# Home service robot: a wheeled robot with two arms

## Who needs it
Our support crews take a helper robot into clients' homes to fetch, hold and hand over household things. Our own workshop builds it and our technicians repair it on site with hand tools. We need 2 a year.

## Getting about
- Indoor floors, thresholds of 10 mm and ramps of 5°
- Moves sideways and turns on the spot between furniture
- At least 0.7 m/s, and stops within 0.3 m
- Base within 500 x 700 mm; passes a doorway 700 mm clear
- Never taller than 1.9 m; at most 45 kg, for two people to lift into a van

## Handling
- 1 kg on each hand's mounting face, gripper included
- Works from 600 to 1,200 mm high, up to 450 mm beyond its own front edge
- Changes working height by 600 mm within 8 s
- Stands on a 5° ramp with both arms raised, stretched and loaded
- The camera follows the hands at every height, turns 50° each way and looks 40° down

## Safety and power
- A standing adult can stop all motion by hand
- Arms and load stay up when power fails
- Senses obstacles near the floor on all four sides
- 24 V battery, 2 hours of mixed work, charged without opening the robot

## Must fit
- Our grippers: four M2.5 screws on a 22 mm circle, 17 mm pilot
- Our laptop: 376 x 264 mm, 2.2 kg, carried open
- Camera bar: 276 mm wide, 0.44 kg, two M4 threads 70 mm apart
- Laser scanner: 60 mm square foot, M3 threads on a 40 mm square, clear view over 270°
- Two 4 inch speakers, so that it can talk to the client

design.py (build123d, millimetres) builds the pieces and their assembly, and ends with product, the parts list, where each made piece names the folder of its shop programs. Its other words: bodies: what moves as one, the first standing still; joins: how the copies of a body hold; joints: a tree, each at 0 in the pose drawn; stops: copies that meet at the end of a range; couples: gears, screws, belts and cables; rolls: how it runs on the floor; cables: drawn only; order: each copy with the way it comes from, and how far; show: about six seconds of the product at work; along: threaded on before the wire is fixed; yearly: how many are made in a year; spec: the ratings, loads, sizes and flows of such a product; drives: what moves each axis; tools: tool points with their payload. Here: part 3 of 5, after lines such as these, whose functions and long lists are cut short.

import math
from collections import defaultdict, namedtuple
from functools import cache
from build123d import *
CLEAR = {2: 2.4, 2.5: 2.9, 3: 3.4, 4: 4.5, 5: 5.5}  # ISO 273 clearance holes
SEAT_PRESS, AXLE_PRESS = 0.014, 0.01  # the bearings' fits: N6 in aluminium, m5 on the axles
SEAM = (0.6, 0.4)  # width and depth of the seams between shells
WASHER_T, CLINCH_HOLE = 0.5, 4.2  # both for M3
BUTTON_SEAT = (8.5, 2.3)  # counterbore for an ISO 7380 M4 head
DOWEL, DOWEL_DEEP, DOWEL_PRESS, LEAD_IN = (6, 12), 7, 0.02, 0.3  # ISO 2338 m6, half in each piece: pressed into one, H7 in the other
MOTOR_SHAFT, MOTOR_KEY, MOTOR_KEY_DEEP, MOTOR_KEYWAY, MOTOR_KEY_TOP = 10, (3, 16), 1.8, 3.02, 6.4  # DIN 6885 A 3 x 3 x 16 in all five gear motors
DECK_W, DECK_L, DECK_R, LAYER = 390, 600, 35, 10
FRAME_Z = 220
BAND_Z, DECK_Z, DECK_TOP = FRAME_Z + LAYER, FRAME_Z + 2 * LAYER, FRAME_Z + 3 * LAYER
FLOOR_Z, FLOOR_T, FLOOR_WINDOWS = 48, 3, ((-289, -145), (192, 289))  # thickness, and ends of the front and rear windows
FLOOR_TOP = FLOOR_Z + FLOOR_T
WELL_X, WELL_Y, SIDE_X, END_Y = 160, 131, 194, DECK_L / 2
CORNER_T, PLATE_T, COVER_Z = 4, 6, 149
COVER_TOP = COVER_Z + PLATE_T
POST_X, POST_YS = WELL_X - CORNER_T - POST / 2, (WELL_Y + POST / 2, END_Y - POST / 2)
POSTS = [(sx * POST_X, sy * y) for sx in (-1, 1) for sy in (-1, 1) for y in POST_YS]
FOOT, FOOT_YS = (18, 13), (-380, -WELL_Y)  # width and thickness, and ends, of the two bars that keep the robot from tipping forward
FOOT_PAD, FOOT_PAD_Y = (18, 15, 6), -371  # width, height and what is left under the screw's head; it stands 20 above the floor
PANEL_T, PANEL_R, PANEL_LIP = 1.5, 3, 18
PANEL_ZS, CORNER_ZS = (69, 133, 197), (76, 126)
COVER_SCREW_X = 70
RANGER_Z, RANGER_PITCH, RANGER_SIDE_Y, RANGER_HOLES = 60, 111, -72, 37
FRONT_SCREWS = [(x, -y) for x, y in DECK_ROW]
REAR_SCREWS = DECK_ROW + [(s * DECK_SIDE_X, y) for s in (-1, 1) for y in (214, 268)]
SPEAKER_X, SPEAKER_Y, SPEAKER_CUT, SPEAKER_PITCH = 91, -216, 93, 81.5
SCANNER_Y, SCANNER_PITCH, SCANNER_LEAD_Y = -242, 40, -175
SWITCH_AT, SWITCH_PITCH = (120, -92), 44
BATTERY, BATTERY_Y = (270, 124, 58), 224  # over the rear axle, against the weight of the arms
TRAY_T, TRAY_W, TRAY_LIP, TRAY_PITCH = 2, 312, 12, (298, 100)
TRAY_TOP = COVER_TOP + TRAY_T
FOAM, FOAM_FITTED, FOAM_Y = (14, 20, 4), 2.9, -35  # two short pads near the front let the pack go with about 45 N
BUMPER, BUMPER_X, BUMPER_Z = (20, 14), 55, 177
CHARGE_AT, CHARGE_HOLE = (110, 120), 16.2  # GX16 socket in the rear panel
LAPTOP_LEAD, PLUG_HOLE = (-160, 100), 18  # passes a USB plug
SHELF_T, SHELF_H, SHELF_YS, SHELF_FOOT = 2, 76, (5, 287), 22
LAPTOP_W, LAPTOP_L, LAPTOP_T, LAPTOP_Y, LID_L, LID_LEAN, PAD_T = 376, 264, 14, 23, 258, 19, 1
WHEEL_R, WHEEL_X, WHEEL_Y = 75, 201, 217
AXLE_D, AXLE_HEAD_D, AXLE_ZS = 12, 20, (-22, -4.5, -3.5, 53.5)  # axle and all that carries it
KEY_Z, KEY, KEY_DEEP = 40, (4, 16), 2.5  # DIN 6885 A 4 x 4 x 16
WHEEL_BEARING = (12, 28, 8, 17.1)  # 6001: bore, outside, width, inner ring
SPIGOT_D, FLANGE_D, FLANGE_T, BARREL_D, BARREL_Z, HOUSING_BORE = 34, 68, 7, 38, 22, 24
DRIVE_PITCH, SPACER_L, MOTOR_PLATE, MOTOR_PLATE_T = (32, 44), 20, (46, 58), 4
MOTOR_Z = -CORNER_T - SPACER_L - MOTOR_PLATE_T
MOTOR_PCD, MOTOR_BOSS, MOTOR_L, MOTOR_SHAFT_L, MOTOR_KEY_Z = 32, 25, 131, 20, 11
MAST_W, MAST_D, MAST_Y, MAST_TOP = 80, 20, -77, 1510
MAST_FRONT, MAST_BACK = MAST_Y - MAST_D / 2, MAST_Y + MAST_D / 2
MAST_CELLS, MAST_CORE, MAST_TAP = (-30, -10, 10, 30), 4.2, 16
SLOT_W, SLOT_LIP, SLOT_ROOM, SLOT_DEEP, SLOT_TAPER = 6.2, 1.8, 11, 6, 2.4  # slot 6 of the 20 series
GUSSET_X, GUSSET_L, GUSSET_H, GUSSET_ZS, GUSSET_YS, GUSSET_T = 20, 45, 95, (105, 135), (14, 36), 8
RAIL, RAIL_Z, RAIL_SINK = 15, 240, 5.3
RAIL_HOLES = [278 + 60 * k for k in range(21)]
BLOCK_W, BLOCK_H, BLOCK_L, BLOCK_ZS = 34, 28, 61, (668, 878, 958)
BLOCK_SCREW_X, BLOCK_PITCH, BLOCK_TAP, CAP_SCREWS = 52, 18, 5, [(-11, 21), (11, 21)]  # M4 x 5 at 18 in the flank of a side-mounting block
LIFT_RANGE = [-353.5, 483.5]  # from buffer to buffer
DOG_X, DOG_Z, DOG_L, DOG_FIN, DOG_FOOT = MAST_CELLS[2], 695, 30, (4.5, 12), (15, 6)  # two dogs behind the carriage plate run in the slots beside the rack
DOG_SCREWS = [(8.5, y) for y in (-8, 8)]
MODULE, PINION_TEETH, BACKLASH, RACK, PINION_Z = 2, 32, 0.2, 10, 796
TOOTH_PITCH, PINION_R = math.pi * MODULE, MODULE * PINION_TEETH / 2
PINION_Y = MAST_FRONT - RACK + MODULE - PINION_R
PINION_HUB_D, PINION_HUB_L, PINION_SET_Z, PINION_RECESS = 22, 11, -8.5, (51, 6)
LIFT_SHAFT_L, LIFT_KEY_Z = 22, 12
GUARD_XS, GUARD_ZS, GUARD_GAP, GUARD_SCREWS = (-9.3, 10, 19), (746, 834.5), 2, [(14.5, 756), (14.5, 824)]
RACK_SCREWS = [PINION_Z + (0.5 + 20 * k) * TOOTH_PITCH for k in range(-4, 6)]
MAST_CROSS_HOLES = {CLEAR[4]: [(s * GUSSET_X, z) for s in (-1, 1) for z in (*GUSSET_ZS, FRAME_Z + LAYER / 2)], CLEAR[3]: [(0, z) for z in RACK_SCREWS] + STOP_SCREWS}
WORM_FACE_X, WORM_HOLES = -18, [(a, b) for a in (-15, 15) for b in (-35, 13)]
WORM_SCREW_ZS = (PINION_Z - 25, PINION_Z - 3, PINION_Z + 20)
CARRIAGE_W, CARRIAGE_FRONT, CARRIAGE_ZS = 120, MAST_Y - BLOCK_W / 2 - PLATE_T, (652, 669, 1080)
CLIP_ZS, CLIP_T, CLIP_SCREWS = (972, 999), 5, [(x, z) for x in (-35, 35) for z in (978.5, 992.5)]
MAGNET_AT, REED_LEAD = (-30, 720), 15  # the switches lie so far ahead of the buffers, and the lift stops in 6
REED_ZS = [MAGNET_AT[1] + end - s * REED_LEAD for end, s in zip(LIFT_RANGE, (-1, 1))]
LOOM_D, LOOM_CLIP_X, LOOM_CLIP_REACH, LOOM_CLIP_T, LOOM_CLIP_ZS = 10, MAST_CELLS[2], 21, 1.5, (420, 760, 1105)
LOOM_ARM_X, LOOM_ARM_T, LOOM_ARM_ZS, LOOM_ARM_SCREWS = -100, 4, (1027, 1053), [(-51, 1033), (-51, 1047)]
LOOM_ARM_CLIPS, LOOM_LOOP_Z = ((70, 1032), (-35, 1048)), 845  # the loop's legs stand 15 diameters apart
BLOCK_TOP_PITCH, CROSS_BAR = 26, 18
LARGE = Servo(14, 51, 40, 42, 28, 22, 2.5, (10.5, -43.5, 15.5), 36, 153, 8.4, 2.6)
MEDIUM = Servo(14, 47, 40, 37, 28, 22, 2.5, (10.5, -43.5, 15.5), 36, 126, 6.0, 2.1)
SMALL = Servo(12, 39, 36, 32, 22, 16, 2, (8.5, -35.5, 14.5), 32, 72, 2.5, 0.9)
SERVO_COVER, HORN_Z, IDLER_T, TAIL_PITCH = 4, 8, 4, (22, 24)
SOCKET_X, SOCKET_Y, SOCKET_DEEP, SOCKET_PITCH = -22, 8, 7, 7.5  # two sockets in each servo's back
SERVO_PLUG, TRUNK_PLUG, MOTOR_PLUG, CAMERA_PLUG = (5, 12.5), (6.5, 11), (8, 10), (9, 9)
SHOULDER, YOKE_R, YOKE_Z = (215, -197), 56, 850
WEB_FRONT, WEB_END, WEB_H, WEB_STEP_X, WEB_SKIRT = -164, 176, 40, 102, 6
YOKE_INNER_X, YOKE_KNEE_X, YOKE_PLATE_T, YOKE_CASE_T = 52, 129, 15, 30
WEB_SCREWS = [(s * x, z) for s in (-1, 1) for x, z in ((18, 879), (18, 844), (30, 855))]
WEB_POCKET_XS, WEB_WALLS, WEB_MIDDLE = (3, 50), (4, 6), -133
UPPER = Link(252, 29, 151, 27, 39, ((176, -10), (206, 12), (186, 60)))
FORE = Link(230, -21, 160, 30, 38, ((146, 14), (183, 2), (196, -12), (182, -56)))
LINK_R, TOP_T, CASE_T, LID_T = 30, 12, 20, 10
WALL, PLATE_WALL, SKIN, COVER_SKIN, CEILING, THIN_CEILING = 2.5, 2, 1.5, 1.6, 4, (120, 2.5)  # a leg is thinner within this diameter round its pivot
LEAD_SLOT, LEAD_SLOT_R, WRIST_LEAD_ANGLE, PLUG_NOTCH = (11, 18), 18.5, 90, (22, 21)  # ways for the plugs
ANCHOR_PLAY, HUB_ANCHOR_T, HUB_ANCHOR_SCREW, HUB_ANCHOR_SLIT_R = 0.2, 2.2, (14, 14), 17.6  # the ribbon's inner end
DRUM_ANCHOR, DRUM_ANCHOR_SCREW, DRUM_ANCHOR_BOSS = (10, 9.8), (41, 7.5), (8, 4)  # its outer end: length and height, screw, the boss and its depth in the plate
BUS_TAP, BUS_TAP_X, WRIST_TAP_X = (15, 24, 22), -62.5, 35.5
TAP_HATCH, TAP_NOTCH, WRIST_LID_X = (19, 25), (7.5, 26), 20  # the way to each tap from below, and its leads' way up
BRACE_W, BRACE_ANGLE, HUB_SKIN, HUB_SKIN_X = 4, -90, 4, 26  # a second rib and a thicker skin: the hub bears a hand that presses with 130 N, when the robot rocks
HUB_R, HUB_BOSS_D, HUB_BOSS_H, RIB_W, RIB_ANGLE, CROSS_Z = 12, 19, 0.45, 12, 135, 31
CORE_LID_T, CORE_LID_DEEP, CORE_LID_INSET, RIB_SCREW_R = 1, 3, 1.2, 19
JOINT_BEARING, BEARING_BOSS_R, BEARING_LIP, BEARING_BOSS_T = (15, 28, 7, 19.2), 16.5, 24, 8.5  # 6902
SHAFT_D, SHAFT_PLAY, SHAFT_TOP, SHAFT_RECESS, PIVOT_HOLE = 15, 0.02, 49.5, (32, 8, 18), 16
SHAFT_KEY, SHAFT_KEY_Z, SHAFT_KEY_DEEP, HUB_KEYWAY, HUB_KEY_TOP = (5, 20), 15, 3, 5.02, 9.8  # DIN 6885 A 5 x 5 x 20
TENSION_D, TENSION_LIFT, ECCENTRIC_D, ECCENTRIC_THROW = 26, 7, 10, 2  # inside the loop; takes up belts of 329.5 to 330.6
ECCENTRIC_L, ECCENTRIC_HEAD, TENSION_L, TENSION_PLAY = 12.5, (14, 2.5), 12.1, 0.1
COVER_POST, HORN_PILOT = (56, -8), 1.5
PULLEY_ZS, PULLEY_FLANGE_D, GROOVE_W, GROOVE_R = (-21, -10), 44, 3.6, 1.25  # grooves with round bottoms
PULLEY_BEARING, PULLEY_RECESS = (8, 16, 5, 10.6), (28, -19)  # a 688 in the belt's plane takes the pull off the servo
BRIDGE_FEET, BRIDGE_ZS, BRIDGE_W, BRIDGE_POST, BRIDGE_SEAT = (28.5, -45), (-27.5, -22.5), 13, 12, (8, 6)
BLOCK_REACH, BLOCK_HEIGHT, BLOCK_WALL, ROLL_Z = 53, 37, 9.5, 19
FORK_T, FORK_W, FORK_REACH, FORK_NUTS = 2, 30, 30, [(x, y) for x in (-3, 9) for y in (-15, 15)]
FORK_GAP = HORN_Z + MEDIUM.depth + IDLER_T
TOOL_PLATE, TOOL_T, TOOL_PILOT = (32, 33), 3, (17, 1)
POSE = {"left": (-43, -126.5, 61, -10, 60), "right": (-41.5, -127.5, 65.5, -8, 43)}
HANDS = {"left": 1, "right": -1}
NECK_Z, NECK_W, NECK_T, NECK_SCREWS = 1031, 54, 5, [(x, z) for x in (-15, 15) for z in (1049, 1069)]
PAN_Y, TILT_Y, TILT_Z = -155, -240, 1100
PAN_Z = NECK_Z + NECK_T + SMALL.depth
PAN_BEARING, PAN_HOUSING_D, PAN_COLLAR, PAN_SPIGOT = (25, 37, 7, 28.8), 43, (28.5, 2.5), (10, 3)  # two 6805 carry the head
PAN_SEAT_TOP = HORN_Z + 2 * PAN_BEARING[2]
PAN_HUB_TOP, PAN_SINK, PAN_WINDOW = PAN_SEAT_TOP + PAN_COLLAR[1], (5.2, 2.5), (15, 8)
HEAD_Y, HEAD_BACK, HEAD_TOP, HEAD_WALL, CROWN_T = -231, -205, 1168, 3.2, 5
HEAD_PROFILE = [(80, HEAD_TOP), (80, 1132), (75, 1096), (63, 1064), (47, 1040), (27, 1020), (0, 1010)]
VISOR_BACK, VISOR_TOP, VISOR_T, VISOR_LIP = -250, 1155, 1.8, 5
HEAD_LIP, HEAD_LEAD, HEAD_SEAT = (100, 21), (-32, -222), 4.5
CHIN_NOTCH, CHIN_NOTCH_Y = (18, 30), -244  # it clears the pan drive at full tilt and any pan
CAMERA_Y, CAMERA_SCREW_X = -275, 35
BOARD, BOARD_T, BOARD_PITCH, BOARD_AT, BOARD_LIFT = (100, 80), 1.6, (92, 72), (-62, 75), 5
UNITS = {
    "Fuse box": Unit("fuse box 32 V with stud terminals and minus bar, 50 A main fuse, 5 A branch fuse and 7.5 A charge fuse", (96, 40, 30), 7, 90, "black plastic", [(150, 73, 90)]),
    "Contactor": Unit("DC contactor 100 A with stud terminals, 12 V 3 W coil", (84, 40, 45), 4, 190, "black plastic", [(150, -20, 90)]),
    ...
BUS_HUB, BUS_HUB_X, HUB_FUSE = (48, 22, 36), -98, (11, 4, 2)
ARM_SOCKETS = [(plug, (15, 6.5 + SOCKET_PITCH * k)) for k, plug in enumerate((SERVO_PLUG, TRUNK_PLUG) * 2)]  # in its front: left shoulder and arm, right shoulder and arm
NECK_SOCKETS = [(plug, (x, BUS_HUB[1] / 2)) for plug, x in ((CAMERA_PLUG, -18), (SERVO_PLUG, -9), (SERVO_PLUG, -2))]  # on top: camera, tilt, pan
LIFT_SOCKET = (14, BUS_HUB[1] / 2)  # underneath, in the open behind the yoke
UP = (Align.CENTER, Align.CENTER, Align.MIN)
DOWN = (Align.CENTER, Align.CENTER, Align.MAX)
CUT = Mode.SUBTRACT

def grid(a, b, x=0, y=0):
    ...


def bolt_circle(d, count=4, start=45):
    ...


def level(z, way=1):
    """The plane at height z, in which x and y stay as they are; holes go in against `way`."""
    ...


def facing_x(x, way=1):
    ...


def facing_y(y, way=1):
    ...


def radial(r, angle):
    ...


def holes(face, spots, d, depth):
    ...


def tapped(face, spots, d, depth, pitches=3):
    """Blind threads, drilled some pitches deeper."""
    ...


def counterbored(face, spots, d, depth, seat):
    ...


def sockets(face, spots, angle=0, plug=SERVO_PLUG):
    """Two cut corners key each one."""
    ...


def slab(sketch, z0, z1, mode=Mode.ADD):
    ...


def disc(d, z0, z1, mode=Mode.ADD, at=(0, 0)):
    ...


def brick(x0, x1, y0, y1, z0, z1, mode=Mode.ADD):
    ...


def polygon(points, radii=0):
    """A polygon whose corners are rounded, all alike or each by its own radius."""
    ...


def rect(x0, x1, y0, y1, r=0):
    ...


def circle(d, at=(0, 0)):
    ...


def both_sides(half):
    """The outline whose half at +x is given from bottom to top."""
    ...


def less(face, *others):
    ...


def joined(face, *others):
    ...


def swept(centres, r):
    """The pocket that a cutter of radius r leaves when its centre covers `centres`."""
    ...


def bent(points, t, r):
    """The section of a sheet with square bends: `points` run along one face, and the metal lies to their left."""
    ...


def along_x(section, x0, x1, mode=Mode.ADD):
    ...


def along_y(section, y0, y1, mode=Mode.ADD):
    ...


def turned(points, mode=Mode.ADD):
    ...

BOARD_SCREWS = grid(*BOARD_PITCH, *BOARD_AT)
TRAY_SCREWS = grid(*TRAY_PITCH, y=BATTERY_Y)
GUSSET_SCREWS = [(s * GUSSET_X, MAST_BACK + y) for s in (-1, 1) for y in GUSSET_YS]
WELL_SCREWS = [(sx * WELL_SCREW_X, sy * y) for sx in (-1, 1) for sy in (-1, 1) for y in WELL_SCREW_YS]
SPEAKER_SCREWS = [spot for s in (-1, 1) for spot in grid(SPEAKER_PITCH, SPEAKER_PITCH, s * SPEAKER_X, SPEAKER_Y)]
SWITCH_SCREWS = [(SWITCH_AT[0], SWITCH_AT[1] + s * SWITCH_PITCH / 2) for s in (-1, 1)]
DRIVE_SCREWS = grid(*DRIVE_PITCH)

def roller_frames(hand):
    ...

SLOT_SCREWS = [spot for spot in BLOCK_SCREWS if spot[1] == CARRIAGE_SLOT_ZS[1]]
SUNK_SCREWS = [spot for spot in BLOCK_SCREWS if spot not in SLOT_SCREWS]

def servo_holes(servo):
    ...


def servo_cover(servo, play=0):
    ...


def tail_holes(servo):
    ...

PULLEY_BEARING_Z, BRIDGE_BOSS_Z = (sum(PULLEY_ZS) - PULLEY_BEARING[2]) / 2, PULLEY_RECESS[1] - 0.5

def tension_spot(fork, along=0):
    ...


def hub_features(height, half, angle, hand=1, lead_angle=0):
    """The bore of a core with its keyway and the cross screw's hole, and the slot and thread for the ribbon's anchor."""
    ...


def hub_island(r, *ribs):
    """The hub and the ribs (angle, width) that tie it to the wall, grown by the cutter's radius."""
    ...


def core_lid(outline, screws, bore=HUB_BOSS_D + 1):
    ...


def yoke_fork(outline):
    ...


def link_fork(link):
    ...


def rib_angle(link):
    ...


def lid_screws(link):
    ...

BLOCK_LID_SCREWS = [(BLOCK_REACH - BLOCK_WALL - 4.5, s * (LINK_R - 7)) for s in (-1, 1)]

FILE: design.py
ROLL_SIDE = (MEDIUM.tail - MEDIUM.head) / 2  # the roll servo lies across the block, so its axis is off the middle


def block_outline(margin=0, front=0, r=0):
    half = LINK_R - margin
    return joined(circle(2 * half), rect(0, BLOCK_REACH - front, -half, half, [0, r, r, 0]))


def make_wrist_block():
    centres = less(block_outline(WALL + 5.5, BLOCK_WALL + 5.5), hub_island(5.5, (180, RIB_W)), *[circle(20, screw) for screw in BLOCK_LID_SCREWS])
    with BuildPart() as block:
        slab(block_outline(), 0, BLOCK_HEIGHT)
        slab(swept(centres, 5.5), 0, BLOCK_HEIGHT - HUB_SKIN, CUT)
        slab(swept(less(centres, rect(-LINK_R, HUB_R + 5.5, 0, LINK_R)), 5.5), BLOCK_HEIGHT - HUB_SKIN, BLOCK_HEIGHT - SKIN, CUT)  # the skin stays thick round the anchor
        slab(block_outline(CORE_LID_INSET, BLOCK_WALL - 1, 5.5), 0, CORE_LID_DEEP, CUT)
        hub_features(BLOCK_HEIGHT, LINK_R, 180, lead_angle=WRIST_LEAD_ANGLE)
        brick(BLOCK_REACH - BLOCK_WALL, BLOCK_REACH, -PLUG_NOTCH[0] / 2, PLUG_NOTCH[0] / 2, 0, PLUG_NOTCH[1], CUT)  # room for the roll servo's plug, and the pitch lead's way out
        tapped(facing_x(BLOCK_REACH), [(x + ROLL_SIDE, ROLL_Z + y) for x, y in servo_holes(MEDIUM)], 2.5, 6.5)
        tapped(level(CORE_LID_DEEP, -1), BLOCK_LID_SCREWS, 3, 7)
    return block.part


def make_wrist_lid():
    """It closes only what lies ahead of the fork's lower leg, so it comes off with the wrist in place."""
    half = LINK_R - CORE_LID_INSET - 0.25
    return core_lid(rect(WRIST_LID_X, BLOCK_REACH - BLOCK_WALL + 0.75, -half, half, [1, 5.5, 5.5, 1]), BLOCK_LID_SCREWS, 2 * LINK_R + 1)


def make_bus_hub():
    with BuildPart() as hub:
        Box(*BUS_HUB, align=(Align.CENTER, Align.MIN, Align.MIN))
        fillet(hub.edges().filter_by(Axis.Y), 2)
        for plug, spot in ARM_SOCKETS:
            sockets(facing_y(0, -1), [spot], 90, plug)
        for plug, spot in NECK_SOCKETS:
            sockets(level(BUS_HUB[2]), [spot], 0, plug)
        sockets(level(0, -1), [LIFT_SOCKET], 0, MOTOR_PLUG)
        with Locations(Plane.XZ.offset(-BUS_HUB[1]) * Pos(0, BUS_HUB[2] / 2)):  # its six blade fuses are drawn from behind
            with GridLocations(HUB_FUSE[0] + 3, 3 * HUB_FUSE[1], 3, 2):
                Box(*HUB_FUSE, align=UP, mode=CUT)
    return hub.part


def make_bus_tap(onward):
    """The ribbon comes into the middle socket. The one at +y feeds a servo; the one at -y takes the `onward` plug: the next ribbon's, or a second servo's."""
    with BuildPart() as tap:
        Box(*BUS_TAP, align=UP)
        fillet(tap.edges().filter_by(Axis.Z), 1.5)
        for k, plug in zip((-1, 0, 1), (onward, TRUNK_PLUG, SERVO_PLUG)):
            sockets(level(BUS_TAP[2]), [(0, k * SOCKET_PITCH)], 90, plug)
    return tap.part


# ================================================================ neck and head
PAN_SCREWS = [(y, PAN_Y - x) for x, y in servo_holes(SMALL)]


def make_neck_angle():
    t, half, top, toe = NECK_T, NECK_W / 2, CARRIAGE_ZS[2] - NECK_Z - 1, PAN_Y - SMALL.head - 2 - CARRIAGE_FRONT
    with BuildPart() as angle:
        along_x(bent([(toe, 0), (0, 0), (0, top)], t, 1.5 * t), -half, half)
        along_y(rect(-half, half, -1, top, [0, 0, 10, 10]), toe, 0, Mode.INTERSECT)
        slab(polygon(both_sides([(19.5, toe), (19.5, -52), (half, -34), (half, 1)]), [4, 0, 0, 0, 0, 0, 0, 4]), 0, top, Mode.INTERSECT)
        holes(facing_y(0), [(x, z - NECK_Z) for x, z in NECK_SCREWS], CLEAR[4], t)
        counterbored(level(0, -1), [(x, y - CARRIAGE_FRONT) for x, y in PAN_SCREWS], CLEAR[2.5], t, PAN_SINK)
        slab(Pos(-SOCKET_Y, PAN_Y - SOCKET_X - CARRIAGE_FRONT) * rect(-PAN_WINDOW[0] / 2, PAN_WINDOW[0] / 2, -PAN_WINDOW[1] / 2, PAN_WINDOW[1] / 2, 1.5), 0, t, CUT)  # the pan servo's plug
    return angle.part

def make_pan_housing():
    """It stands on the pan servo's face, which is z = 0, and the servo's four screws come up into it."""
    half, r, relief = PAN_HOUSING_D / 2, (PAN_BEARING[1] - SEAT_PRESS) / 2, PAN_BEARING[3] / 2 + 1.5
    with BuildPart() as housing:
        slab(joined(circle(PAN_HOUSING_D), rect(-SMALL.tail, 0, -half, half, [6, 0, 0, 6])), 0, HORN_Z)
        disc(PAN_HOUSING_D, HORN_Z, PAN_SEAT_TOP)
        slab(servo_cover(SMALL, 0.5), 0, SERVO_COVER + 0.5, CUT)
        turned([(0, 0), (PAN_BEARING[0] / 2 + 0.5, 0), (PAN_BEARING[0] / 2 + 0.5, HORN_Z - 0.4), (relief, HORN_Z - 0.4), (relief, HORN_Z), (r, HORN_Z),
                (r, PAN_SEAT_TOP - LEAD_IN), (r + LEAD_IN, PAN_SEAT_TOP), (0, PAN_SEAT_TOP)], CUT)
        tapped(level(0, -1), servo_holes(SMALL), 2.5, 6.3, 2)
    return housing.part


def make_pan_hub():
    """Its collar rests on the upper bearing, so the horn only turns it."""
    r, foot, collar, spigot = (PAN_BEARING[0] - SHAFT_PLAY) / 2, HORN_Z - HORN_PILOT, PAN_COLLAR[0] / 2, PAN_SPIGOT[0] / 2 - 0.05
    pilot, top = (SMALL.horn + 0.05) / 2, PAN_HUB_TOP + PAN_SPIGOT[1]
    with BuildPart() as hub:
        turned([(3, HORN_Z), (pilot, HORN_Z), (pilot, foot), (r - 0.5, foot), (r, foot + 0.5), (r, PAN_SEAT_TOP), (collar, PAN_SEAT_TOP), (collar, PAN_HUB_TOP),
                (spigot, PAN_HUB_TOP), (spigot, top - 0.5), (spigot - 0.5, top), (3, top)])
        holes(level(PAN_HUB_TOP), bolt_circle(SMALL.pcd), CLEAR[2], PAN_HUB_TOP - HORN_Z)
    return hub.part


def make_neck_arm():
    """z = 0 lies on the pan hub."""
    t, front, axis, half = NECK_T, TILT_Y + MEDIUM.tail - PAN_Y, TILT_Z - PAN_Z - PAN_HUB_TOP, PAN_COLLAR[0] / 2 + 2
    with BuildPart() as arm:
        slab(joined(circle(2 * half), rect(-half, half, front, 0)), 0, t)
        brick(-half, half, front, front + t, axis - MEDIUM.width / 2 + 3, axis + MEDIUM.width / 2 - 3)
        holes(level(t), bolt_circle(SMALL.pcd), CLEAR[2], t)
        holes(level(t), [(0, 0)], PAN_SPIGOT[0], t)
        holes(facing_y(front, -1), [(z + TILT_SHIFT, axis + y) for y, z in tail_holes(MEDIUM)], CLEAR[2.5], t)
    return arm.part


TILT_SHIFT = FORK_GAP / 2 - HORN_Z  # from the middle of a fork to its servo's face


def skull(under=0.0):
    """The head's outer form, or what lies `under` its skin; the origin is on its axis at the crown."""
    outer = Edge.make_spline([Vector(r, 0, z - HEAD_TOP) for r, z in HEAD_PROFILE], tangents=[Vector(0, 0, -1), Vector(-1, 0, 0)])
    points = [outer @ (k / 24) + (outer % (k / 24)).cross(Vector(0, -1, 0)) * under for k in range(25)]
    line = Edge.make_spline(points, tangents=[Vector(0, 0, -1), Vector(-1, 0, 0)])
    face = Face(Wire([line, Edge.make_line(points[-1], (0, 0, 0)), Edge.make_line((0, 0, 0), points[0])]))
    return Solid.revolve(face, 360, Axis.Z).rotate(Axis.Z, 90)


def face_zone(margin=0.0):
    return Solid.make_box(200, 100, 200, Plane((-100, VISOR_BACK - HEAD_Y - margin - 100, VISOR_TOP - HEAD_TOP - margin - 200)))


def make_head_shell():
    back, seat, tilt = HEAD_BACK - HEAD_Y, TILT_Z + FORK_REACH - HEAD_TOP, TILT_Y - HEAD_Y
    taps = [(y, tilt + x) for x, y in FORK_NUTS]
    room = skull(HEAD_WALL) & Solid.make_box(200, 200, 200, Plane((-100, back - 3 - 200, -CROWN_T - 200)))
    rebate = face_zone(-0.2) - skull(VISOR_T + 0.15)
    seam = Solid.make_box(200, SEAM[0], 200, Plane((-100, back - 6 - SEAM[0], -200))) - skull(SEAM[1])
    brow, nose = VISOR_TOP - HEAD_TOP, -HEAD_PROFILE[0][0]
    with BuildPart() as shell:
        add(skull())
        brick(-100, 100, back, 100, -200, 0, CUT)
        add([room, face_zone(VISOR_LIP)], mode=CUT)
        add(rebate, mode=CUT)
        add(seam, mode=CUT)
        brick(-SEAM[0] / 2, SEAM[0] / 2, nose - 1, nose + SEAM[1], brow - 1, 0, CUT)  # the centre seam; the formed visor has none
        along_y(rect(-HEAD_LIP[0] / 2, HEAD_LIP[0] / 2, 0, HEAD_LIP[1], [0, 0, 3, 3]), back - 6, back)
        along_y(rect(-2, 2, HEAD_LIP[1] - 3, HEAD_LIP[1]), back - 6, back, CUT)
        along_x(polygon([(tilt - 15, -1), (tilt - 15, seat), (tilt + 15, seat), (back - 1, seat + 19), (back - 1, -1)]), -21, 21)  # the fork's seat
        along_y(polygon(both_sides([(CHIN_NOTCH[1], -200), (CHIN_NOTCH[1], -100), (36, -86), (36, seat + 18)])), back - 3, back, CUT)  # the neck's way in
        slab(polygon(both_sides([(CHIN_NOTCH[0], CHIN_NOTCH_Y - HEAD_Y), (CHIN_NOTCH[1], back - 3)]), [5, 0, 0, 5]), -200, -120, CUT)
        holes(level(0), taps, CLEAR[3], -seat)
        holes(level(0), taps, 6.5, -seat - HEAD_SEAT)
        holes(level(0), [(s * CAMERA_SCREW_X, CAMERA_Y - HEAD_Y) for s in (-1, 1)], CLEAR[4], CROWN_T)
        holes(level(0), [(HEAD_LEAD[0], HEAD_LEAD[1] - HEAD_Y)], PLUG_HOLE, CROWN_T)
    return shell.part


def make_visor():
    form, inside, zone = skull(), skull(VISOR_T), face_zone()
    with BuildPart() as visor:
        add(form)
        add(inside, mode=CUT)
        add(zone, mode=Mode.INTERSECT)
    return visor.part


CAMERA_LENSES, CAMERA_END, CAMERA_VENT = (-64, -14, 12), ((138, -22), (111, 27)), (2.5, 26, 2)


def make_camera():
    front, back = map(Vector, CAMERA_END)
    with BuildPart() as camera:
        slab(polygon(both_sides([(front.X, -27), *CAMERA_END]), [3, 4, 4, 4, 4, 3]), 0, 38)
        along_x(polygon([(-27, 2), (-24, 0), (27, 0), (27, 38), (-20, 38), (-27, 27)], [0, 0, 0, 0, 12, 10]), -140, 140, Mode.INTERSECT)
        brick(-140, 140, -27, SEAM[1] - 27, 23, 23 + SEAM[0], CUT)  # the seams of its front cover
        brick(-140, 140, -13, SEAM[0] - 13, 38 - SEAM[1], 38, CUT)
        for s in (-1, 1):
            with Locations(upright((s * (front.X + back.X) / 2, (front.Y + back.Y) / 2, 18), Vector(s * (back.Y - front.Y), front.X - back.X))):
                with GridLocations(2 * CAMERA_VENT[0], 0, 9, 1):
                    Box(*CAMERA_VENT, align=DOWN, mode=CUT)
        holes(facing_y(-27, -1), [(x, 15) for x in CAMERA_LENSES], 20, 2)
        holes(level(0, -1), [(s * CAMERA_SCREW_X, 0) for s in (-1, 1)], 4, 8)
    return camera.part


def make_camera_lens():
    with BuildPart() as lens:
        disc(17, 0, 1.8)
    return lens.part


# ================================================================ where each copy stands, in the order of assembly
PLACES, BODIES, JOINS, JOINTS, DRIVES, COUPLES, TOOLS = defaultdict(list), defaultdict(list), [], [], [], [], []
X, Y, Z = Vector(1, 0, 0), Vector(0, 1, 0), Vector(0, 0, 1)


def numbers(vector):
    return [round(v, 4) for v in vector]


def axis_of(place, way=Z):
    return (place * Pos(way)).position - place.position


def upright(origin, normal):
    return Plane(origin, x_dir=Z.cross(normal), z_dir=normal).location


class Steps(list):
    """The steps that build the robot, or a group that is built aside."""

    def __init__(self, body="base"):
        super().__init__()
        self.body = body

    def new(self, piece, place, body=None):
        PLACES[piece].append(place)
        BODIES[body or self.body].append(name := f"{piece}-{len(PLACES[piece])}")
        return name

    def move(self, names, way=Z, travel=60):
        """`way` is where they come from: one direction, or a list of moves from their place outward."""
        self.append({"put": names, "path": [numbers(leg) for leg in way]} if isinstance(way, list) else {"put": names, "from": numbers(way), "travel": travel})
        return names

    def put(self, piece, place, way=Z, travel=60, body=None):
        return self.move([self.new(piece, place, body)], way, travel)[0]

    def put_all(self, piece, places, way=Z, travel=60, body=None):
        return self.move([self.new(piece, place, body) for place in places], way, travel)

    def screw(self, size, face, spots, place=Pos(), body=None, clear=2):
        places, (kind, thread) = [place * face(*spot).location for spot in spots], size.split()
        return self.put_all(f"{kind} screw {thread}", places, axis_of(places[0]), float(thread.split("x")[1]) + clear, body)

    def group(self, name, steps, way=Z, travel=100):
        self.append({"group": name, "steps": list(steps)})
        self.move([f"@{name}"], way, travel)

    def bearing(self, size, place, way, seat, turning):
        outer, inner = self.move([self.new(f"Bearing {size} outer ring", place), self.new(f"Bearing {size} inner ring", place, turning)], way, 15)
        JOINS.append([outer, seat, "press"])
        return inner

    def servo(self, kind, place, way, case_body, output_body, travel=60):
        return self.move([self.new(f"{kind} servo case", place, case_body), self.new(f"{kind} servo output", place, output_body)], way, travel)


def hinge(name, on, moves, place, axis, limits=None):
    JOINTS.append({"name": name, "type": "hinge", "on": on, "moves": moves, "at": numbers(place.position), "axis": numbers(axis), **({"range": limits} if limits else {})})


def servo_drive(joint, by, servo, speed):
    DRIVES.append({"joint": joint, "by": by, "rated": round(servo.torque / 5, 2), "peak": servo.torque, "speed": speed})


ORDER = Steps()
CORNERS = {f"{end} {side} wheel": (sx, sy) for end, sy in (("front", -1), ("rear", 1)) for side, sx in HANDS.items()}
WHEEL_FRAMES = {name: Plane((sx * WELL_X, sy * WHEEL_Y, WHEEL_R), x_dir=-Z, z_dir=sx * X).location for name, (sx, sy) in CORNERS.items()}
TYRES = {}


def build_chassis():
    ORDER.put("Floor plate", Pos(0, 0, FLOOR_Z))
    ORDER.put_all("Post", [Pos(x, y, FLOOR_TOP) for x, y in POSTS])
    under, pads = FLOOR_Z - FOOT[1], [(s * POST_X, FOOT_PAD_Y) for s in (-1, 1)]
    ORDER.put_all("Front foot", [Pos(s * POST_X, 0, FLOOR_Z) for s in (-1, 1)], -Z, 30)
    ORDER.screw("Button M4x12", level(FLOOR_Z, -1), [spot for spot in POSTS if spot[1] > 0])
    ORDER.screw("Button M4x25", level(under, -1), [spot for spot in POSTS if spot[1] < 0])
    ORDER.put_all("Foot pad", [Pos(*pad, under) for pad in pads], -Z, 20)
    ORDER.screw("Button M4x12", level(under - FOOT_PAD[2], -1), pads, clear=12)
    for s in (-1, 1):
        ORDER.put("Bulkhead", upright((0, s * WELL_Y, 0), -s * Y), Z, 200)
        ORDER.screw("Button M3x12", facing_y(s * (WELL_Y - PLATE_T), -s), [(k * POST_X, z) for k in (-1, 1) for z in PANEL_ZS])
    for name, (sx, sy) in CORNERS.items():
        at, out, unit, motor = WHEEL_FRAMES[name], sx * X, Steps(), Steps()
        housing = unit.put("Bearing housing", at, out)
        rings = [unit.bearing(6001, at * Pos(0, 0, AXLE_ZS[2]), -out, housing, name)]
        unit.put("Bearing sleeve", at * Pos(0, 0, AXLE_ZS[2] + WHEEL_BEARING[2]), out, 30, name)
        rings.append(unit.bearing(6001, at * Pos(0, 0, BARREL_Z - WHEEL_BEARING[2]), out, housing, name))
        axle = unit.put("Axle", at, -out, 70, name)
        JOINS.extend([ring, axle, "press"] for ring in rings)
        unit.put("Corner plate", Plane((sx * (WELL_X - CORNER_T / 2) - sy * CORNER_T / 2, 0, 0), x_dir=sy * Y, z_dir=sy * X).location, -out, 30)
        unit.put_all("Motor spacer", [at * Pos(x, y, MOTOR_Z + MOTOR_PLATE_T) for x, y in DRIVE_SCREWS], -out, 30)
        by = motor.move([motor.new("Wheel motor", at * Pos(0, 0, MOTOR_Z)), motor.new("Wheel motor shaft", at * Pos(0, 0, MOTOR_Z), name)], -out)
        motor.put("Motor key", at * Pos(0, 0, MOTOR_Z) * radial(MOTOR_SHAFT / 2 - MOTOR_KEY_DEEP, 0)(0, MOTOR_KEY_Z).location, -Z, 10, name)
        motor.put("Motor plate", at * Pos(0, 0, MOTOR_Z), out, 30)
        motor.screw("Button M4x10", level(MOTOR_Z + MOTOR_PLATE_T), bolt_circle(MOTOR_PCD, start=0), at)
        unit.group(f"{name} motor", motor, -out, 30)
        unit.screw("Cap M4x35", level(MOTOR_Z, -1), DRIVE_SCREWS, at)
        unit.put("Wheel key", at * radial(AXLE_D / 2 - KEY_DEEP, 0)(0, KEY_Z).location, -Z, 10, name)
        ORDER.group(f"{name} drive", unit, out, 170)
        ORDER.screw("Button M4x12", facing_x(sx * WELL_X, sx), [(sy * y, z) for y in POST_YS for z in CORNER_ZS])
        hinge(name, "base", name, at, X)
        DRIVES.append({"joint": name, "by": by, "rated": 2.7, "peak": 8, "speed": 660})
    for s in (-1, 1):
        ORDER.put("Axle cover", Pos(0, 0, COVER_Z) * Rot(0, 0, 90 - 90 * s), Z, 100)
        ORDER.screw("Button M3x12", facing_y(s * (WELL_Y - PLATE_T), -s), [(k * COVER_SCREW_X, COVER_Z + PLATE_T / 2) for k in (-1, 1)])


def unit_place(name, k=0):
    x, y, angle = UNITS[name].spots[k]
    return Pos(x, y, FLOOR_TOP) * Rot(0, 0, angle)


BATTERY_AT = Pos(0, BATTERY_Y, TRAY_TOP)


def fit_electrics():
    for name, unit in UNITS.items():
        for k in range(len(unit.spots)):
            ORDER.put(name, unit_place(name, k), Z, 200)
            ORDER.screw("Cap M3x6", level(3), [(s * (unit.size[0] / 2 - 4), 0) for s in (-1, 1)], unit_place(name, k))
    ORDER.put_all("Board spacer", [Pos(x, y, FLOOR_TOP) for x, y in BOARD_SCREWS])
    ORDER.put("Controller board", Pos(*BOARD_AT, FLOOR_TOP + BOARD_LIFT), Z, 200)
    ORDER.screw("Button M3x10", level(FLOOR_TOP + BOARD_LIFT + BOARD_T), BOARD_SCREWS)
    ORDER.put("Battery tray", Pos(0, BATTERY_Y, COVER_TOP), Z, 80)
    for side, s in HANDS.items():
        at, clamp = BATTERY_AT * Rot(0, 0, 90 - 90 * s), Steps()
        sheet = clamp.put("Battery clamp", at)
        pad = at * Pos(BATTERY[0] / 2 - FOAM[0] / 2 - 3, s * FOAM_Y, BATTERY[2] + FOAM_FITTED)
        JOINS.append([clamp.put("Battery foam", pad, -Z, 10), sheet, "glue"])
        ORDER.group(f"{side} battery clamp", clamp, Z, 80)
    ORDER.screw("Button M3x10", level(TRAY_TOP + TRAY_T), TRAY_SCREWS)
    frame, clip = Steps(), upright((LOOM_CLIP_X, MAST_BACK + CROSS_BAR, FRAME_Z + LAYER / 2), Y)
    frame.put("Deck frame", Pos(0, 0, FRAME_Z))
    frame.put_all("Well panel", [upright((sx * (WELL_X - PANEL_T), sy * (END_Y + WELL_Y) / 2, 0), sx * X) for sx, sy in CORNERS.values()], -Z, 20)
    frame.screw("Button M3x8", level(FRAME_Z - PANEL_T, -1), WELL_SCREWS)
    frame.put("Loom clip", clip * Rot(0, 0, 180), Y, 5)
    frame.screw("Button M4x8", level(LOOM_CLIP_T), [(0, 0)], clip)
    ORDER.group("deck frame", frame, Z, 80)
    ORDER.screw("Flat M4x20", level(BAND_Z), POSTS)
    JOINS.append([*ORDER.move([ORDER.new("Battery strap", BATTERY_AT), ORDER.new("Battery", BATTERY_AT)], Y, 160), "glue"])


IN_SLOT = Pos(0, 0, -SLOT_LIP) * Rot(0, 0, 90)


def raise_mast():
    mast, tall = Steps(), MAST_TOP - RAIL_Z
    profile = mast.put("Mast", Pos(0, MAST_Y, FLOOR_TOP))
    for s in (-1, 1):
        side = upright((s * MAST_W / 2, MAST_Y, RAIL_Z), s * X)
        mast.put_all("Slot nut", [side * Pos(0, z - RAIL_Z) * IN_SLOT for z in RAIL_HOLES], Z, tall)
        mast.put("Guide rail", side, s * X)
        mast.screw("Cap M4x14", level(RAIL - RAIL_SINK), [(0, z - RAIL_Z) for z in RAIL_HOLES], side)
        for z in BLOCK_ZS:
            at, block = side * Pos(0, z - RAIL_Z), Steps("carriage")
            block.put("Ball block", at)
            for end in (at, at * Rot(0, 0, 180)):
                block.put("Block end cap", end, axis_of(end, Y), 20)
                block.screw("Cap M2.5x12", facing_y(BLOCK_L / 2 - 2.5), CAP_SCREWS, end)
            mast.group(f"block {len(PLACES['Ball block'])}", block, Z, MAST_TOP - z + BLOCK_L)
    mast.put("Rack", upright((0, MAST_FRONT, RAIL_Z), -Y), -Y)
    mast.put_all("Rack washer", [upright((0, MAST_BACK, z), Y) for z in RACK_SCREWS], Y, 10)
    mast.screw("Button M3x25", facing_y(MAST_BACK + WASHER_T), [(0, z) for z in RACK_SCREWS])
    for z in REED_ZS:
        JOINS.append([mast.put("Limit switch", upright((MAGNET_AT[0], MAST_FRONT, z), -Y), Z, MAST_TOP - z + 20), profile, "clamp"])
    ORDER.put_all("Mast gusset", [upright((s * GUSSET_X - GUSSET_T / 2, MAST_BACK, FLOOR_TOP), X) for s in (-1, 1)], [Z * 20, -Y * 50, Z * 200])
    ORDER.screw("Button M4x12", level(FLOOR_Z, -1), GUSSET_SCREWS)
    ORDER.group("mast", mast, Z, 220)
    ORDER.screw("Button M5x16", level(FLOOR_Z, -1), [(x, MAST_Y) for x in MAST_CELLS])
    ORDER.screw("Button M4x30", facing_y(MAST_FRONT, -1), MAST_CROSS_HOLES[CLEAR[4]])


def ranger_places(wall, spots):
    return [wall * Pos(u, RANGER_Z) for u in spots]


END_WALLS = [upright((0, s * END_Y, 0), s * Y) for s in (-1, 1)]
SIDE_WALLS = [upright((s * SIDE_X, 0, 0), s * X) for s in (1, -1)]
WALLS = [(f"{end} panel", wall, (-RANGER_PITCH, 0, RANGER_PITCH), POST_X) for end, wall in zip(("Front", "Rear"), END_WALLS)]
WALLS += [("Side panel", wall, (RANGER_SIDE_Y,), WELL_Y - PLATE_T / 2) for wall in SIDE_WALLS]


def close_base():
    for k, (piece, wall, rangers, screw) in enumerate(WALLS):
        sheet, out = Steps(), axis_of(wall)
        skin, ears = sheet.put(piece, wall, out), [(u + s * RANGER_HOLES / 2, RANGER_Z) for u in rangers for s in (-1, 1)]
        sheet.put_all("Ranger", ranger_places(wall, rangers), -out, 30)
        sheet.screw("Button M3x8", level(PANEL_T), ears, wall)
        sheet.put_all("Lock nut", [wall * level(-2.5, -1)(*ear).location for ear in ears], -out, 15)
        if piece == "Rear panel":
            socket = wall * Pos(-CHARGE_AT[0], CHARGE_AT[1])
            sheet.put("Charge socket", socket, -out, 20)
            sheet.put("Charge nut", socket * Pos(0, 0, PANEL_T), out, 20)
            JOINS.extend([bumper, skin, "glue"] for bumper in sheet.put_all("Battery bumper", [wall * Pos(s * BUMPER_X, BUMPER_Z) for s in (-1, 1)], -out, 10))
        ORDER.group(f"panel {k + 1}", sheet, out, 40)
        ORDER.screw("Button M3x8", level(PANEL_T), [(s * screw, z) for s in (-1, 1) for z in PANEL_ZS], wall)
    ORDER.put("Red band", Pos(0, 0, BAND_Z), Z, MAST_TOP - BAND_Z + 20)
    deck = Steps()
    deck.put("Front deck", Pos(0, 0, DECK_Z))
    for s in (-1, 1):
        at = Pos(s * SPEAKER_X, SPEAKER_Y, DECK_TOP)
        deck.move([deck.new(f"Speaker {part}", at) for part in ("frame", "cone", "surround")])
    deck.screw("Button M4x10", level(DECK_TOP + 2), SPEAKER_SCREWS)
    deck.move([deck.new(f"Scanner {part}", Pos(0, SCANNER_Y, DECK_TOP)) for part in ("body", "window", "cap")])
    deck.screw("Button M3x16", level(DECK_Z, -1), grid(SCANNER_PITCH, SCANNER_PITCH, y=SCANNER_Y))
    deck.put("Main switch", Pos(*SWITCH_AT, DECK_Z), -Z, 30)
    deck.screw("Button M3x8", level(DECK_Z - 2, -1), SWITCH_SCREWS)
    ORDER.group("front deck", deck, [Z * 45, -Y * 300])
    ORDER.put("Rear deck", Pos(0, 0, DECK_Z))
    ORDER.screw("Button M3x25", level(DECK_TOP), FRONT_SCREWS + REAR_SCREWS)
    for name, (sx, sy) in CORNERS.items():
        hand, at = -sx * sy, WHEEL_FRAMES[name] * Pos(0, 0, WHEEL_X - WELL_X)
        TYRES[name] = [ORDER.new("Wheel roller", at * place, name) for place in roller_frames(hand)]  # each spins freely on its pin
        bolts = [ORDER.new("Wheel bolt", at * Pos(x, y, 20), name) for x, y in bolt_circle(47.6, 6, 30)]
        ORDER.move([ORDER.new("Right hand wheel" if hand > 0 else "Left hand wheel", at, name), *TYRES[name], *bolts], sx * X)
        ORDER.put("Wheel washer", at * Pos(0, 0, 13), sx * X, 20, name)
        ORDER.screw("Button M5x12", level(14), [(0, 0)], at, name)


PINION_AT = Plane((0, PINION_Y, PINION_Z), x_dir=Y, z_dir=X).location


def fit_carriage():
    carriage, drive, face = Steps("carriage"), Steps("carriage"), PINION_AT * Pos(0, 0, WORM_FACE_X)
    back = upright((0, CARRIAGE_FRONT + PLATE_T, 0), -Y)
    by = drive.move([drive.new("Lift motor", face), drive.new("Lift motor shaft", face, "pinion")], -X)
    drive.put("Lift key", face * radial(MOTOR_SHAFT / 2 - MOTOR_KEY_DEEP, 0)(0, LIFT_KEY_Z).location, Y, 10, "pinion")
    drive.put("Lift motor plate", face, X, 30)
    drive.screw("Button M4x12", level(PLATE_T), WORM_HOLES, face)
    drive.put("Pinion", PINION_AT, X, 30, "pinion")
    drive.screw("Set M4x6", radial(PINION_HUB_D / 2, 180), [(0, PINION_SET_Z)], PINION_AT, "pinion")
    plate = carriage.put("Carriage plate", back, Y)
    JOINS.append([carriage.put("Limit magnet", back * Pos(*MAGNET_AT, -1), Y, 10), plate, "glue"])
    for s in (-1, 1):
        dog = Plane((s * DOG_X, CARRIAGE_FRONT + PLATE_T, DOG_Z), x_dir=s * X, z_dir=Y).location
        carriage.put("Lift dog", dog, Y, 20)
        carriage.screw("Flat M4x12", level(DOG_FOOT[1]), DOG_SCREWS, dog)
    carriage.group("lift drive", drive, -Y, 40)
    carriage.screw("Flat M3x12", level(0, -1), [(WORM_FACE_X + PLATE_T / 2, z) for z in WORM_SCREW_ZS], back)
    ORDER.group("carriage", carriage, -Y, 60)
    ORDER.body = "carriage"
    ORDER.screw("Button M4x8", level(PLATE_T - BUTTON_SEAT[1]), SUNK_SCREWS, back)
    ORDER.screw("Button M4x10", level(PLATE_T), SLOT_SCREWS, back)
    ORDER.put("Carriage clip", back * Pos(0, 0, PLATE_T), -Y)
    ORDER.screw("Button M3x10", level(PLATE_T + CLIP_T), CLIP_SCREWS, back)
    ORDER.put("Nip guard", back * Pos(0, 0, PLATE_T), [X * 20, -Y * 70])
    ORDER.screw("Button M3x10", level(PLATE_T + CLIP_T), GUARD_SCREWS, back, clear=45)
    ORDER.put("Loom arm", Pos(), -X, 40)
    foot = back * Pos(0, 0, PLATE_T + LOOM_ARM_T)
    ORDER.screw("Button M4x10", level(0), LOOM_ARM_SCREWS[1:], foot)
    clips = [foot * Pos(*LOOM_ARM_SCREWS[0]) * Rot(0, 0, -90), *[upright((LOOM_ARM_X, y, z), -X) * Rot(0, 0, angle) for (y, z), angle in zip(LOOM_ARM_CLIPS, (180, 90))]]
    for clip, size in zip(clips, ("Button M4x10", "Button M4x6", "Button M4x6")):
        ORDER.put("Loom clip", clip, axis_of(clip), 15)
        ORDER.screw(size, level(LOOM_CLIP_T), [(0, 0)], clip)
    JOINTS.append({"name": "lift", "type": "slide", "on": "base", "moves": "carriage", "at": [0, MAST_Y, BLOCK_ZS[1]], "axis": [0, 0, 1], "range": LIFT_RANGE})
    hinge("pinion", "carriage", "pinion", PINION_AT, X)
    COUPLES.append({"follows": "pinion", "drive": "lift", "ratio": -math.degrees(1 / PINION_R), "between": ["Pinion-1", "Rack-1"]})
    DRIVES.append({"joint": "lift", "by": by, "rated": round(6000 / PINION_R), "peak": round(10000 / PINION_R), "speed": 100, "brake": True})


Limb = namedtuple("Limb", "frame fork height leg cover")  # frame: on the face of the fork's lower leg
LIMBS, WRISTS = {}, {}
ARM_RANGES = ((-180, 0), (-130, 110), (-100, 100))  # the elbow folds less outward, where the bowed plates meet sooner


def flip(spots, hand):
    return [(x, hand * y) for x, y in spots]


def servo_place(limb, hand):
    (x, y, _), angle = limb.fork.servo.position, limb.fork.servo.orientation.Z
    return limb.frame * Pos(x, hand * y) * Rot(0, 0, hand * angle) * Rot(180, 0, 0)


def pivot_place(limb, hand):
    return limb.frame * Pos(*flip([limb.fork.pivot], hand)[0])


def tap_place(limb, hand):
    """It hangs under the core's skin, behind the servo, with its sockets down."""
    return servo_place(limb, hand) * Pos(BUS_TAP_X, 0, SKIN - limb.height)


def gate_place(limb, hand):
    """On the pivot, under the top plate, with x through the drum's gate."""
    pivot = pivot_place(limb, hand).position
    return Plane(pivot + Z * limb.height, x_dir=servo_place(limb, hand).position - pivot, z_dir=Z).location


def fit_hub_anchor(steps, frame, height):
    at = frame * Pos(0, 0, height - HUB_SKIN)
    steps.put("Hub anchor", at, -Z, height)
    steps.screw("Button M3x6", level(-HUB_ANCHOR_T, -1), [HUB_ANCHOR_SCREW], at, clear=height)


def fit_fork(steps, middle, limb, hand, names, kind, joint, link, shaft_place, half):
    """Dowels in the middle layer line both legs up. The lower leg brings servo, shaft and key; the link is lowered over them, and the upper leg closes the fork."""
    low, high, pivot, servo = Steps(steps.body), Steps(steps.body), pivot_place(limb, hand), servo_place(limb, hand)
    for z, way in ((0, -Z), (limb.height, Z)):
        pins = steps.put_all("Dowel pin", [limb.frame * Pos(x, y, z - DOWEL[1] / 2) for x, y in flip(limb.fork.dowels, hand)], way, 15)
        JOINS.extend([pin, middle, "press"] for pin in pins)
    leg = low.put(names[0], limb.frame)
    low.bearing(6902, pivot * Pos(0, 0, -JOINT_BEARING[2]), Z, leg, link.body)
    by = low.servo(kind, servo, Z, None, f"{joint} pulley")
    low.screw("Cap M2.5x40", level(-MEDIUM.seat, -1), servo_holes(MEDIUM), servo)
    shaft = low.put("Joint shaft", shaft_place, -Z, 80, link.body)
    low.put("Joint key", shaft_place * radial(SHAFT_D / 2 - SHAFT_KEY_DEEP, 0)(0, SHAFT_KEY_Z).location, axis_of(shaft_place, X), 10, link.body)
    steps.group(f"{joint} lower leg", low, -Z, 70)
    steps.group(link.body, link, Z, 90)
    steps.screw("Flat M4x30", radial(half - 0.45, 0), [(0, CROSS_Z)], shaft_place, link.body, clear=30)
    high.bearing(6902, pivot * Pos(0, 0, limb.height), -Z, high.put(names[1], limb.frame * Pos(0, 0, limb.height)), link.body)
    anchor = gate_place(limb, hand) * Pos(0, 0, ANCHOR_PLAY)
    high.put("Drum anchor", anchor, -Z, 15)
    high.screw("Flat M3x8", level(0, -1), [DRUM_ANCHOR_SCREW], anchor)
    steps.group(f"{joint} upper leg", high, Z, 20)
    steps.screw("Cap M4x50", level(-CEILING, -1), flip(limb.fork.bolts, hand), limb.frame, clear=25)
    return by, shaft

def fit_belt(steps, limb, hand, cover, joint, shaft):
    """Belt, drive pulley, its bridge, the tension roller and the cover, all from below."""
    on, turning, servo = steps.body, f"{joint} pulley", servo_place(limb, hand)
    run, axis = pivot_place(limb, hand).position - servo.position, servo * Rot(180, 0, 0)
    belt = steps.put("Timing belt", Plane(servo.position + Z * sum(PULLEY_ZS) / 2, x_dir=run, z_dir=Z * hand * limb.fork.side).location, -Z, 20)
    wheel, bridge, tensioner, across = Steps(turning), Steps(on), Steps(on), axis * Rot(0, 0, hand * limb.fork.bridge)
    pulley = wheel.put("Drive pulley", axis)
    wheel.bearing(688, axis * Pos(0, 0, PULLEY_BEARING_Z), Z, pulley, on)
    wheel.put("Pulley spacer", axis * Pos(0, 0, PULLEY_BEARING_Z + PULLEY_BEARING[2]), Z, 15)
    steps.group(turning, wheel, -Z, 30)
    steps.screw("Cap M2.5x14", level(-PULLEY_RECESS[1]), bolt_circle(MEDIUM.pcd), servo, turning)
    span = bridge.put("Pulley bridge", across)
    JOINS.append([bridge.put("Bridge pin", across * Pos(0, 0, BRIDGE_BOSS_Z), Z, 20), span, "press"])
    steps.group(f"{joint} bridge", bridge, -Z, 30)
    steps.screw("Cap M4x20", level(BRIDGE_ZS[0] + BRIDGE_SEAT[1], -1), [(x, 0) for x in BRIDGE_FEET], across)
    tension = Plane((limb.frame * Pos(*flip([tension_spot(limb.fork)], hand)[0], -BEARING_BOSS_T)).position, x_dir=run, z_dir=-Z).location
    tensioner.put("Eccentric", tension, -Z)
    tensioner.put("Tension roller", tension * Pos(0, 0, ECCENTRIC_L - TENSION_L), Z, 20)  # it turns on the eccentric
    steps.group(f"{joint} tensioner", tensioner, -Z, 30)
    steps.screw("Button M3x20", level(ECCENTRIC_L + ECCENTRIC_HEAD[1]), [(ECCENTRIC_THROW, 0)], tension)
    steps.put(cover, limb.frame * Pos(0, 0, -limb.leg), -Z, 40)
    steps.screw(f"Flat M3x{35 if limb.cover == YOKE_CASE_T else 16}", level(-limb.leg - limb.cover, -1), flip(limb.fork.screws, hand), limb.frame)
    hinge(f"{joint} servo", on, turning, servo, hand * Z)
    COUPLES.append({"follows": f"{joint} servo", "drive": joint, "between": [pulley, shaft], "belt": belt})


def fit_lid(steps, piece, frame, screws, hand):
    steps.put(piece, frame * (Pos(0, 0, CORE_LID_DEEP - CORE_LID_T) if hand > 0 else Pos(0, 0, CORE_LID_DEEP) * Rot(180, 0, 0)), -Z, 10)
    steps.screw("Button M3x6", level(CORE_LID_DEEP - CORE_LID_T, -1), flip(screws, hand), frame)


def fork_screws(steps, fork_place, body):
    for s in (-1, 1):
        steps.screw("Button M2.5x5", facing_y(s * (FORK_GAP / 2 + FORK_T), s), [(x, FORK_REACH + z) for x, z in bolt_circle(MEDIUM.pcd)], fork_place, body)


def build_wrist(side, frame):
    hand, (roll, pitch), steps = HANDS[side], POSE[side][3:], Steps(f"{side} wrist")
    ahead, fork_body, hand_body = axis_of(frame, X), f"{side} wrist fork", f"{side} hand"
    block, tap = steps.put("Wrist block", frame), frame * level(BLOCK_HEIGHT - SKIN, -1)(WRIST_TAP_X, 0).location
    fit_hub_anchor(steps, frame * Rot(0, 0, WRIST_LEAD_ANGLE), BLOCK_HEIGHT)
    JOINS.append([steps.put("Wrist tap", tap, -Z, 40), block, "glue"])
    face = frame * Plane((BLOCK_REACH + MEDIUM.depth, hand * ROLL_SIDE, ROLL_Z), x_dir=hand * Y, z_dir=X).location
    turned_face = face * Rot(0, 0, hand * roll)
    by = steps.move([steps.new("Arm servo case", face), steps.new("Arm servo output", turned_face, fork_body)], ahead)
    steps.screw("Cap M2.5x40", level(MEDIUM.seat - MEDIUM.depth), servo_holes(MEDIUM), face)
    hinge(f"{side} wrist roll", steps.body, fork_body, face, hand * ahead, [-150 - roll, 150 - roll])
    servo_drive(f"{side} wrist roll", by, MEDIUM, 120)
    fork = turned_face * Pos(0, 0, HORN_Z) * Rot(0, 0, 90 - 90 * hand)
    steps.put("Servo fork", fork, ahead, 20, fork_body)
    steps.screw("Button M2.5x5", level(FORK_T), bolt_circle(MEDIUM.pcd), fork, fork_body)
    output = fork * Pos(0, 0, FORK_REACH) * Rot(-90, 0, 0) * Rot(0, 0, 90) * Pos(0, 0, TILT_SHIFT)
    case = output * Rot(0, 0, hand * pitch)
    by = steps.move([steps.new("Pitch servo case", case, hand_body), steps.new("Pitch servo output", output, fork_body)], ahead)
    fork_screws(steps, fork, fork_body)
    tail = case * facing_x(-MEDIUM.tail, -1)(0, -MEDIUM.depth / 2).location
    plate = steps.put("Tool plate", tail, axis_of(tail), 20, hand_body)
    steps.screw("Flat M2.5x8", level(TOOL_T), grid(*TAIL_PITCH), tail, hand_body)
    hinge(f"{side} wrist pitch", fork_body, hand_body, output, hand * axis_of(output), [-90 - pitch, 90 - pitch])
    servo_drive(f"{side} wrist pitch", by[::-1], MEDIUM, 120)
    fit_lid(steps, "Wrist lid", frame, BLOCK_LID_SCREWS, 1)
    TOOLS.append({"on": plate, "at": numbers((tail * Pos(0, 0, TOOL_T)).position), "payload_kg": 1})
    WRISTS[side] = frame, face, case
    return steps


def fit_arm(side, yoke, web):
    """It is built from the wrist inward: each link is finished, with its ribbon hanging out of its slot, before it goes into its fork."""
    hand, title, links, names = HANDS[side], side.title(), (UPPER, FORE, None), ("upper arm", "forearm", "wrist")
    bodies, joints = ["carriage", *[f"{side} {name}" for name in names]], [f"{side} {axis}" for axis in ("shoulder", "elbow", "wrist yaw")]
    limbs, frames = [Limb(Pos(0, 0, YOKE_Z) * Rot(0, 0, 90 - 90 * hand), yoke_fork(None), WEB_H, YOKE_PLATE_T, YOKE_CASE_T)], []
    for k, (link, angle) in enumerate(zip(links, POSE[side])):
        frames.append(pivot_place(limbs[k], hand) * Pos(0, 0, 0.5) * Rot(0, 0, hand * angle))
        hinge(joints[k], bodies[k], bodies[k + 1], frames[k], hand * Z, [end - angle for end in ARM_RANGES[k]])
        if link:
            limbs.append(Limb(frames[k], link_fork(link), link.height, CASE_T, LID_T))
    LIMBS[side], inner = limbs, build_wrist(side, frames[2])
    for k in (2, 1, 0):
        if k:
            name, steps = names[k - 1], Steps(bodies[k])
            middle, pieces = steps.put(f"{title} {name} core", limbs[k].frame), [f"{title} {name} {layer}" for layer in ("case", "top", "cover")]
            fit_hub_anchor(steps, limbs[k].frame, limbs[k].height)
            JOINS.append([steps.put("Bus tap", tap_place(limbs[k], hand), -Z, 40), middle, "glue"])
            fit_lid(steps, f"{name.capitalize()} lid", limbs[k].frame, lid_screws(links[k - 1]), hand)
        else:
            steps, middle, pieces = yoke, web, [f"{title} yoke {layer}" for layer in ("fork", "top", "case")]
        angle, half = (rib_angle(links[k]), links[k].half) if links[k] else (180, LINK_R)
        by, shaft = fit_fork(steps, middle, limbs[k], hand, pieces, "Arm" if k else "Shoulder", joints[k], inner, frames[k] * Pos(0, 0, -0.5) * Rot(0, 0, hand * angle), half)
        fit_belt(steps, limbs[k], hand, pieces[2], joints[k], shaft)
        servo_drive(joints[k], by, MEDIUM if k else LARGE, (60, 90, 120)[k])
        inner = steps


BUS_HUB_AT = Pos(BUS_HUB_X, CARRIAGE_FRONT, YOKE_Z + 2)


def fit_yoke():
    yoke = Steps("carriage")
    web = yoke.put("Yoke web", Pos(0, 0, YOKE_Z))
    JOINS.append([yoke.put("Bus hub", BUS_HUB_AT, Y), web, "glue"])
    for side in HANDS:
        fit_arm(side, yoke, web)
    ORDER.group("yoke", yoke, -Y, 60)
    for x, z in WEB_SCREWS:
        ORDER.put("Button screw M4x12", facing_y(CARRIAGE_FRONT - WEB_WALLS[1], -1)(x, z).location, [-Y * 22, Z * 80], body="carriage")


HEAD_AT, PAN_AT = Pos(0, HEAD_Y, HEAD_TOP), Pos(0, PAN_Y, PAN_Z) * Rot(0, 0, -90)
TILT_AT = Plane((TILT_SHIFT, TILT_Y, TILT_Z), x_dir=-Y, z_dir=X).location


def fit_head():
    ORDER.body = "carriage"
    ORDER.put("Neck angle", Pos(0, CARRIAGE_FRONT, NECK_Z), -Y)
    ORDER.screw("Button M4x10", facing_y(CARRIAGE_FRONT - NECK_T, -1), NECK_SCREWS)
    pan, tilt, stand, neck = PAN_AT, TILT_AT, Steps("carriage"), Steps("neck")
    by = ORDER.servo("Pan", pan, Z, None, "neck")
    housing = stand.put("Pan housing", pan)
    for z in (HORN_Z, HORN_Z + PAN_BEARING[2]):
        stand.bearing(6805, pan * Pos(0, 0, z), Z, housing, "neck")
    ORDER.group("pan bearing", stand, Z, 30)
    ORDER.put("Pan hub", pan, Z, 30, "neck")  # it centres the housing on the horn
    ORDER.put_all("Cap screw M2.5x40", [pan * level(PAN_SINK[1] - NECK_T - SMALL.depth, -1)(*hole).location for hole in servo_holes(SMALL)], [-Z * 45, -Y * 100])
    hinge("neck pan", "carriage", "neck", pan, Z, [-60, 60])
    servo_drive("neck pan", by, SMALL, 90)
    neck.put("Neck arm", Pos(0, PAN_Y, PAN_Z + PAN_HUB_TOP))
    by = neck.servo("Pitch", tilt, -Y, None, "head")
    neck.screw("Button M2.5x10", facing_x(-MEDIUM.tail - NECK_T, -1), tail_holes(MEDIUM), tilt)
    fork = Plane((0, TILT_Y, TILT_Z + FORK_REACH), x_dir=Y, z_dir=-Z).location
    seat = Steps("head")
    sheet = seat.put("Servo fork", fork)
    JOINS.extend([nut, sheet, "press"] for nut in seat.put_all("Clinch nut", [fork * Pos(*spot, FORK_T) for spot in FORK_NUTS], -Z, 10))
    neck.group("head fork", seat, Z, 60)
    fork_screws(neck, fork, "head")
    ORDER.group("neck", neck, Z, 20)
    ORDER.body = "head"
    ORDER.screw("Cap M2x25", level(PAN_HUB_TOP + NECK_T), bolt_circle(SMALL.pcd), pan, "neck")
    hinge("neck tilt", "neck", "head", tilt, X, [-20, 45])
    servo_drive("neck tilt", by, MEDIUM, 90)
    head, camera = Steps("head"), Pos(0, CAMERA_Y, HEAD_TOP)
    shell = head.put("Head shell", HEAD_AT)
    bar, *windows = head.move([head.new("Depth camera", camera), *[head.new("Camera window", camera * facing_y(-25, -1)(x, 15).location) for x in CAMERA_LENSES]])
    JOINS.extend([window, bar, "glue"] for window in windows)
    head.put_all("Button screw M4x12", [camera * level(-CROWN_T, -1)(s * CAMERA_SCREW_X, 0).location for s in (-1, 1)], [-Z * 25, -Y * 80])
    JOINS.append([head.put("Visor", HEAD_AT, -Y, 80), shell, "glue"])
    ORDER.group("head", head, -Y, 130)
    ORDER.screw("Cap M3x8", level(-HEAD_SEAT, -1), FORK_NUTS, fork, clear=40)


LID_AT = Pos(0, LAPTOP_Y + 9, DECK_TOP + SHELF_H + PAD_T + LAPTOP_T + 2) * Rot(LID_LEAN, 0, 0)
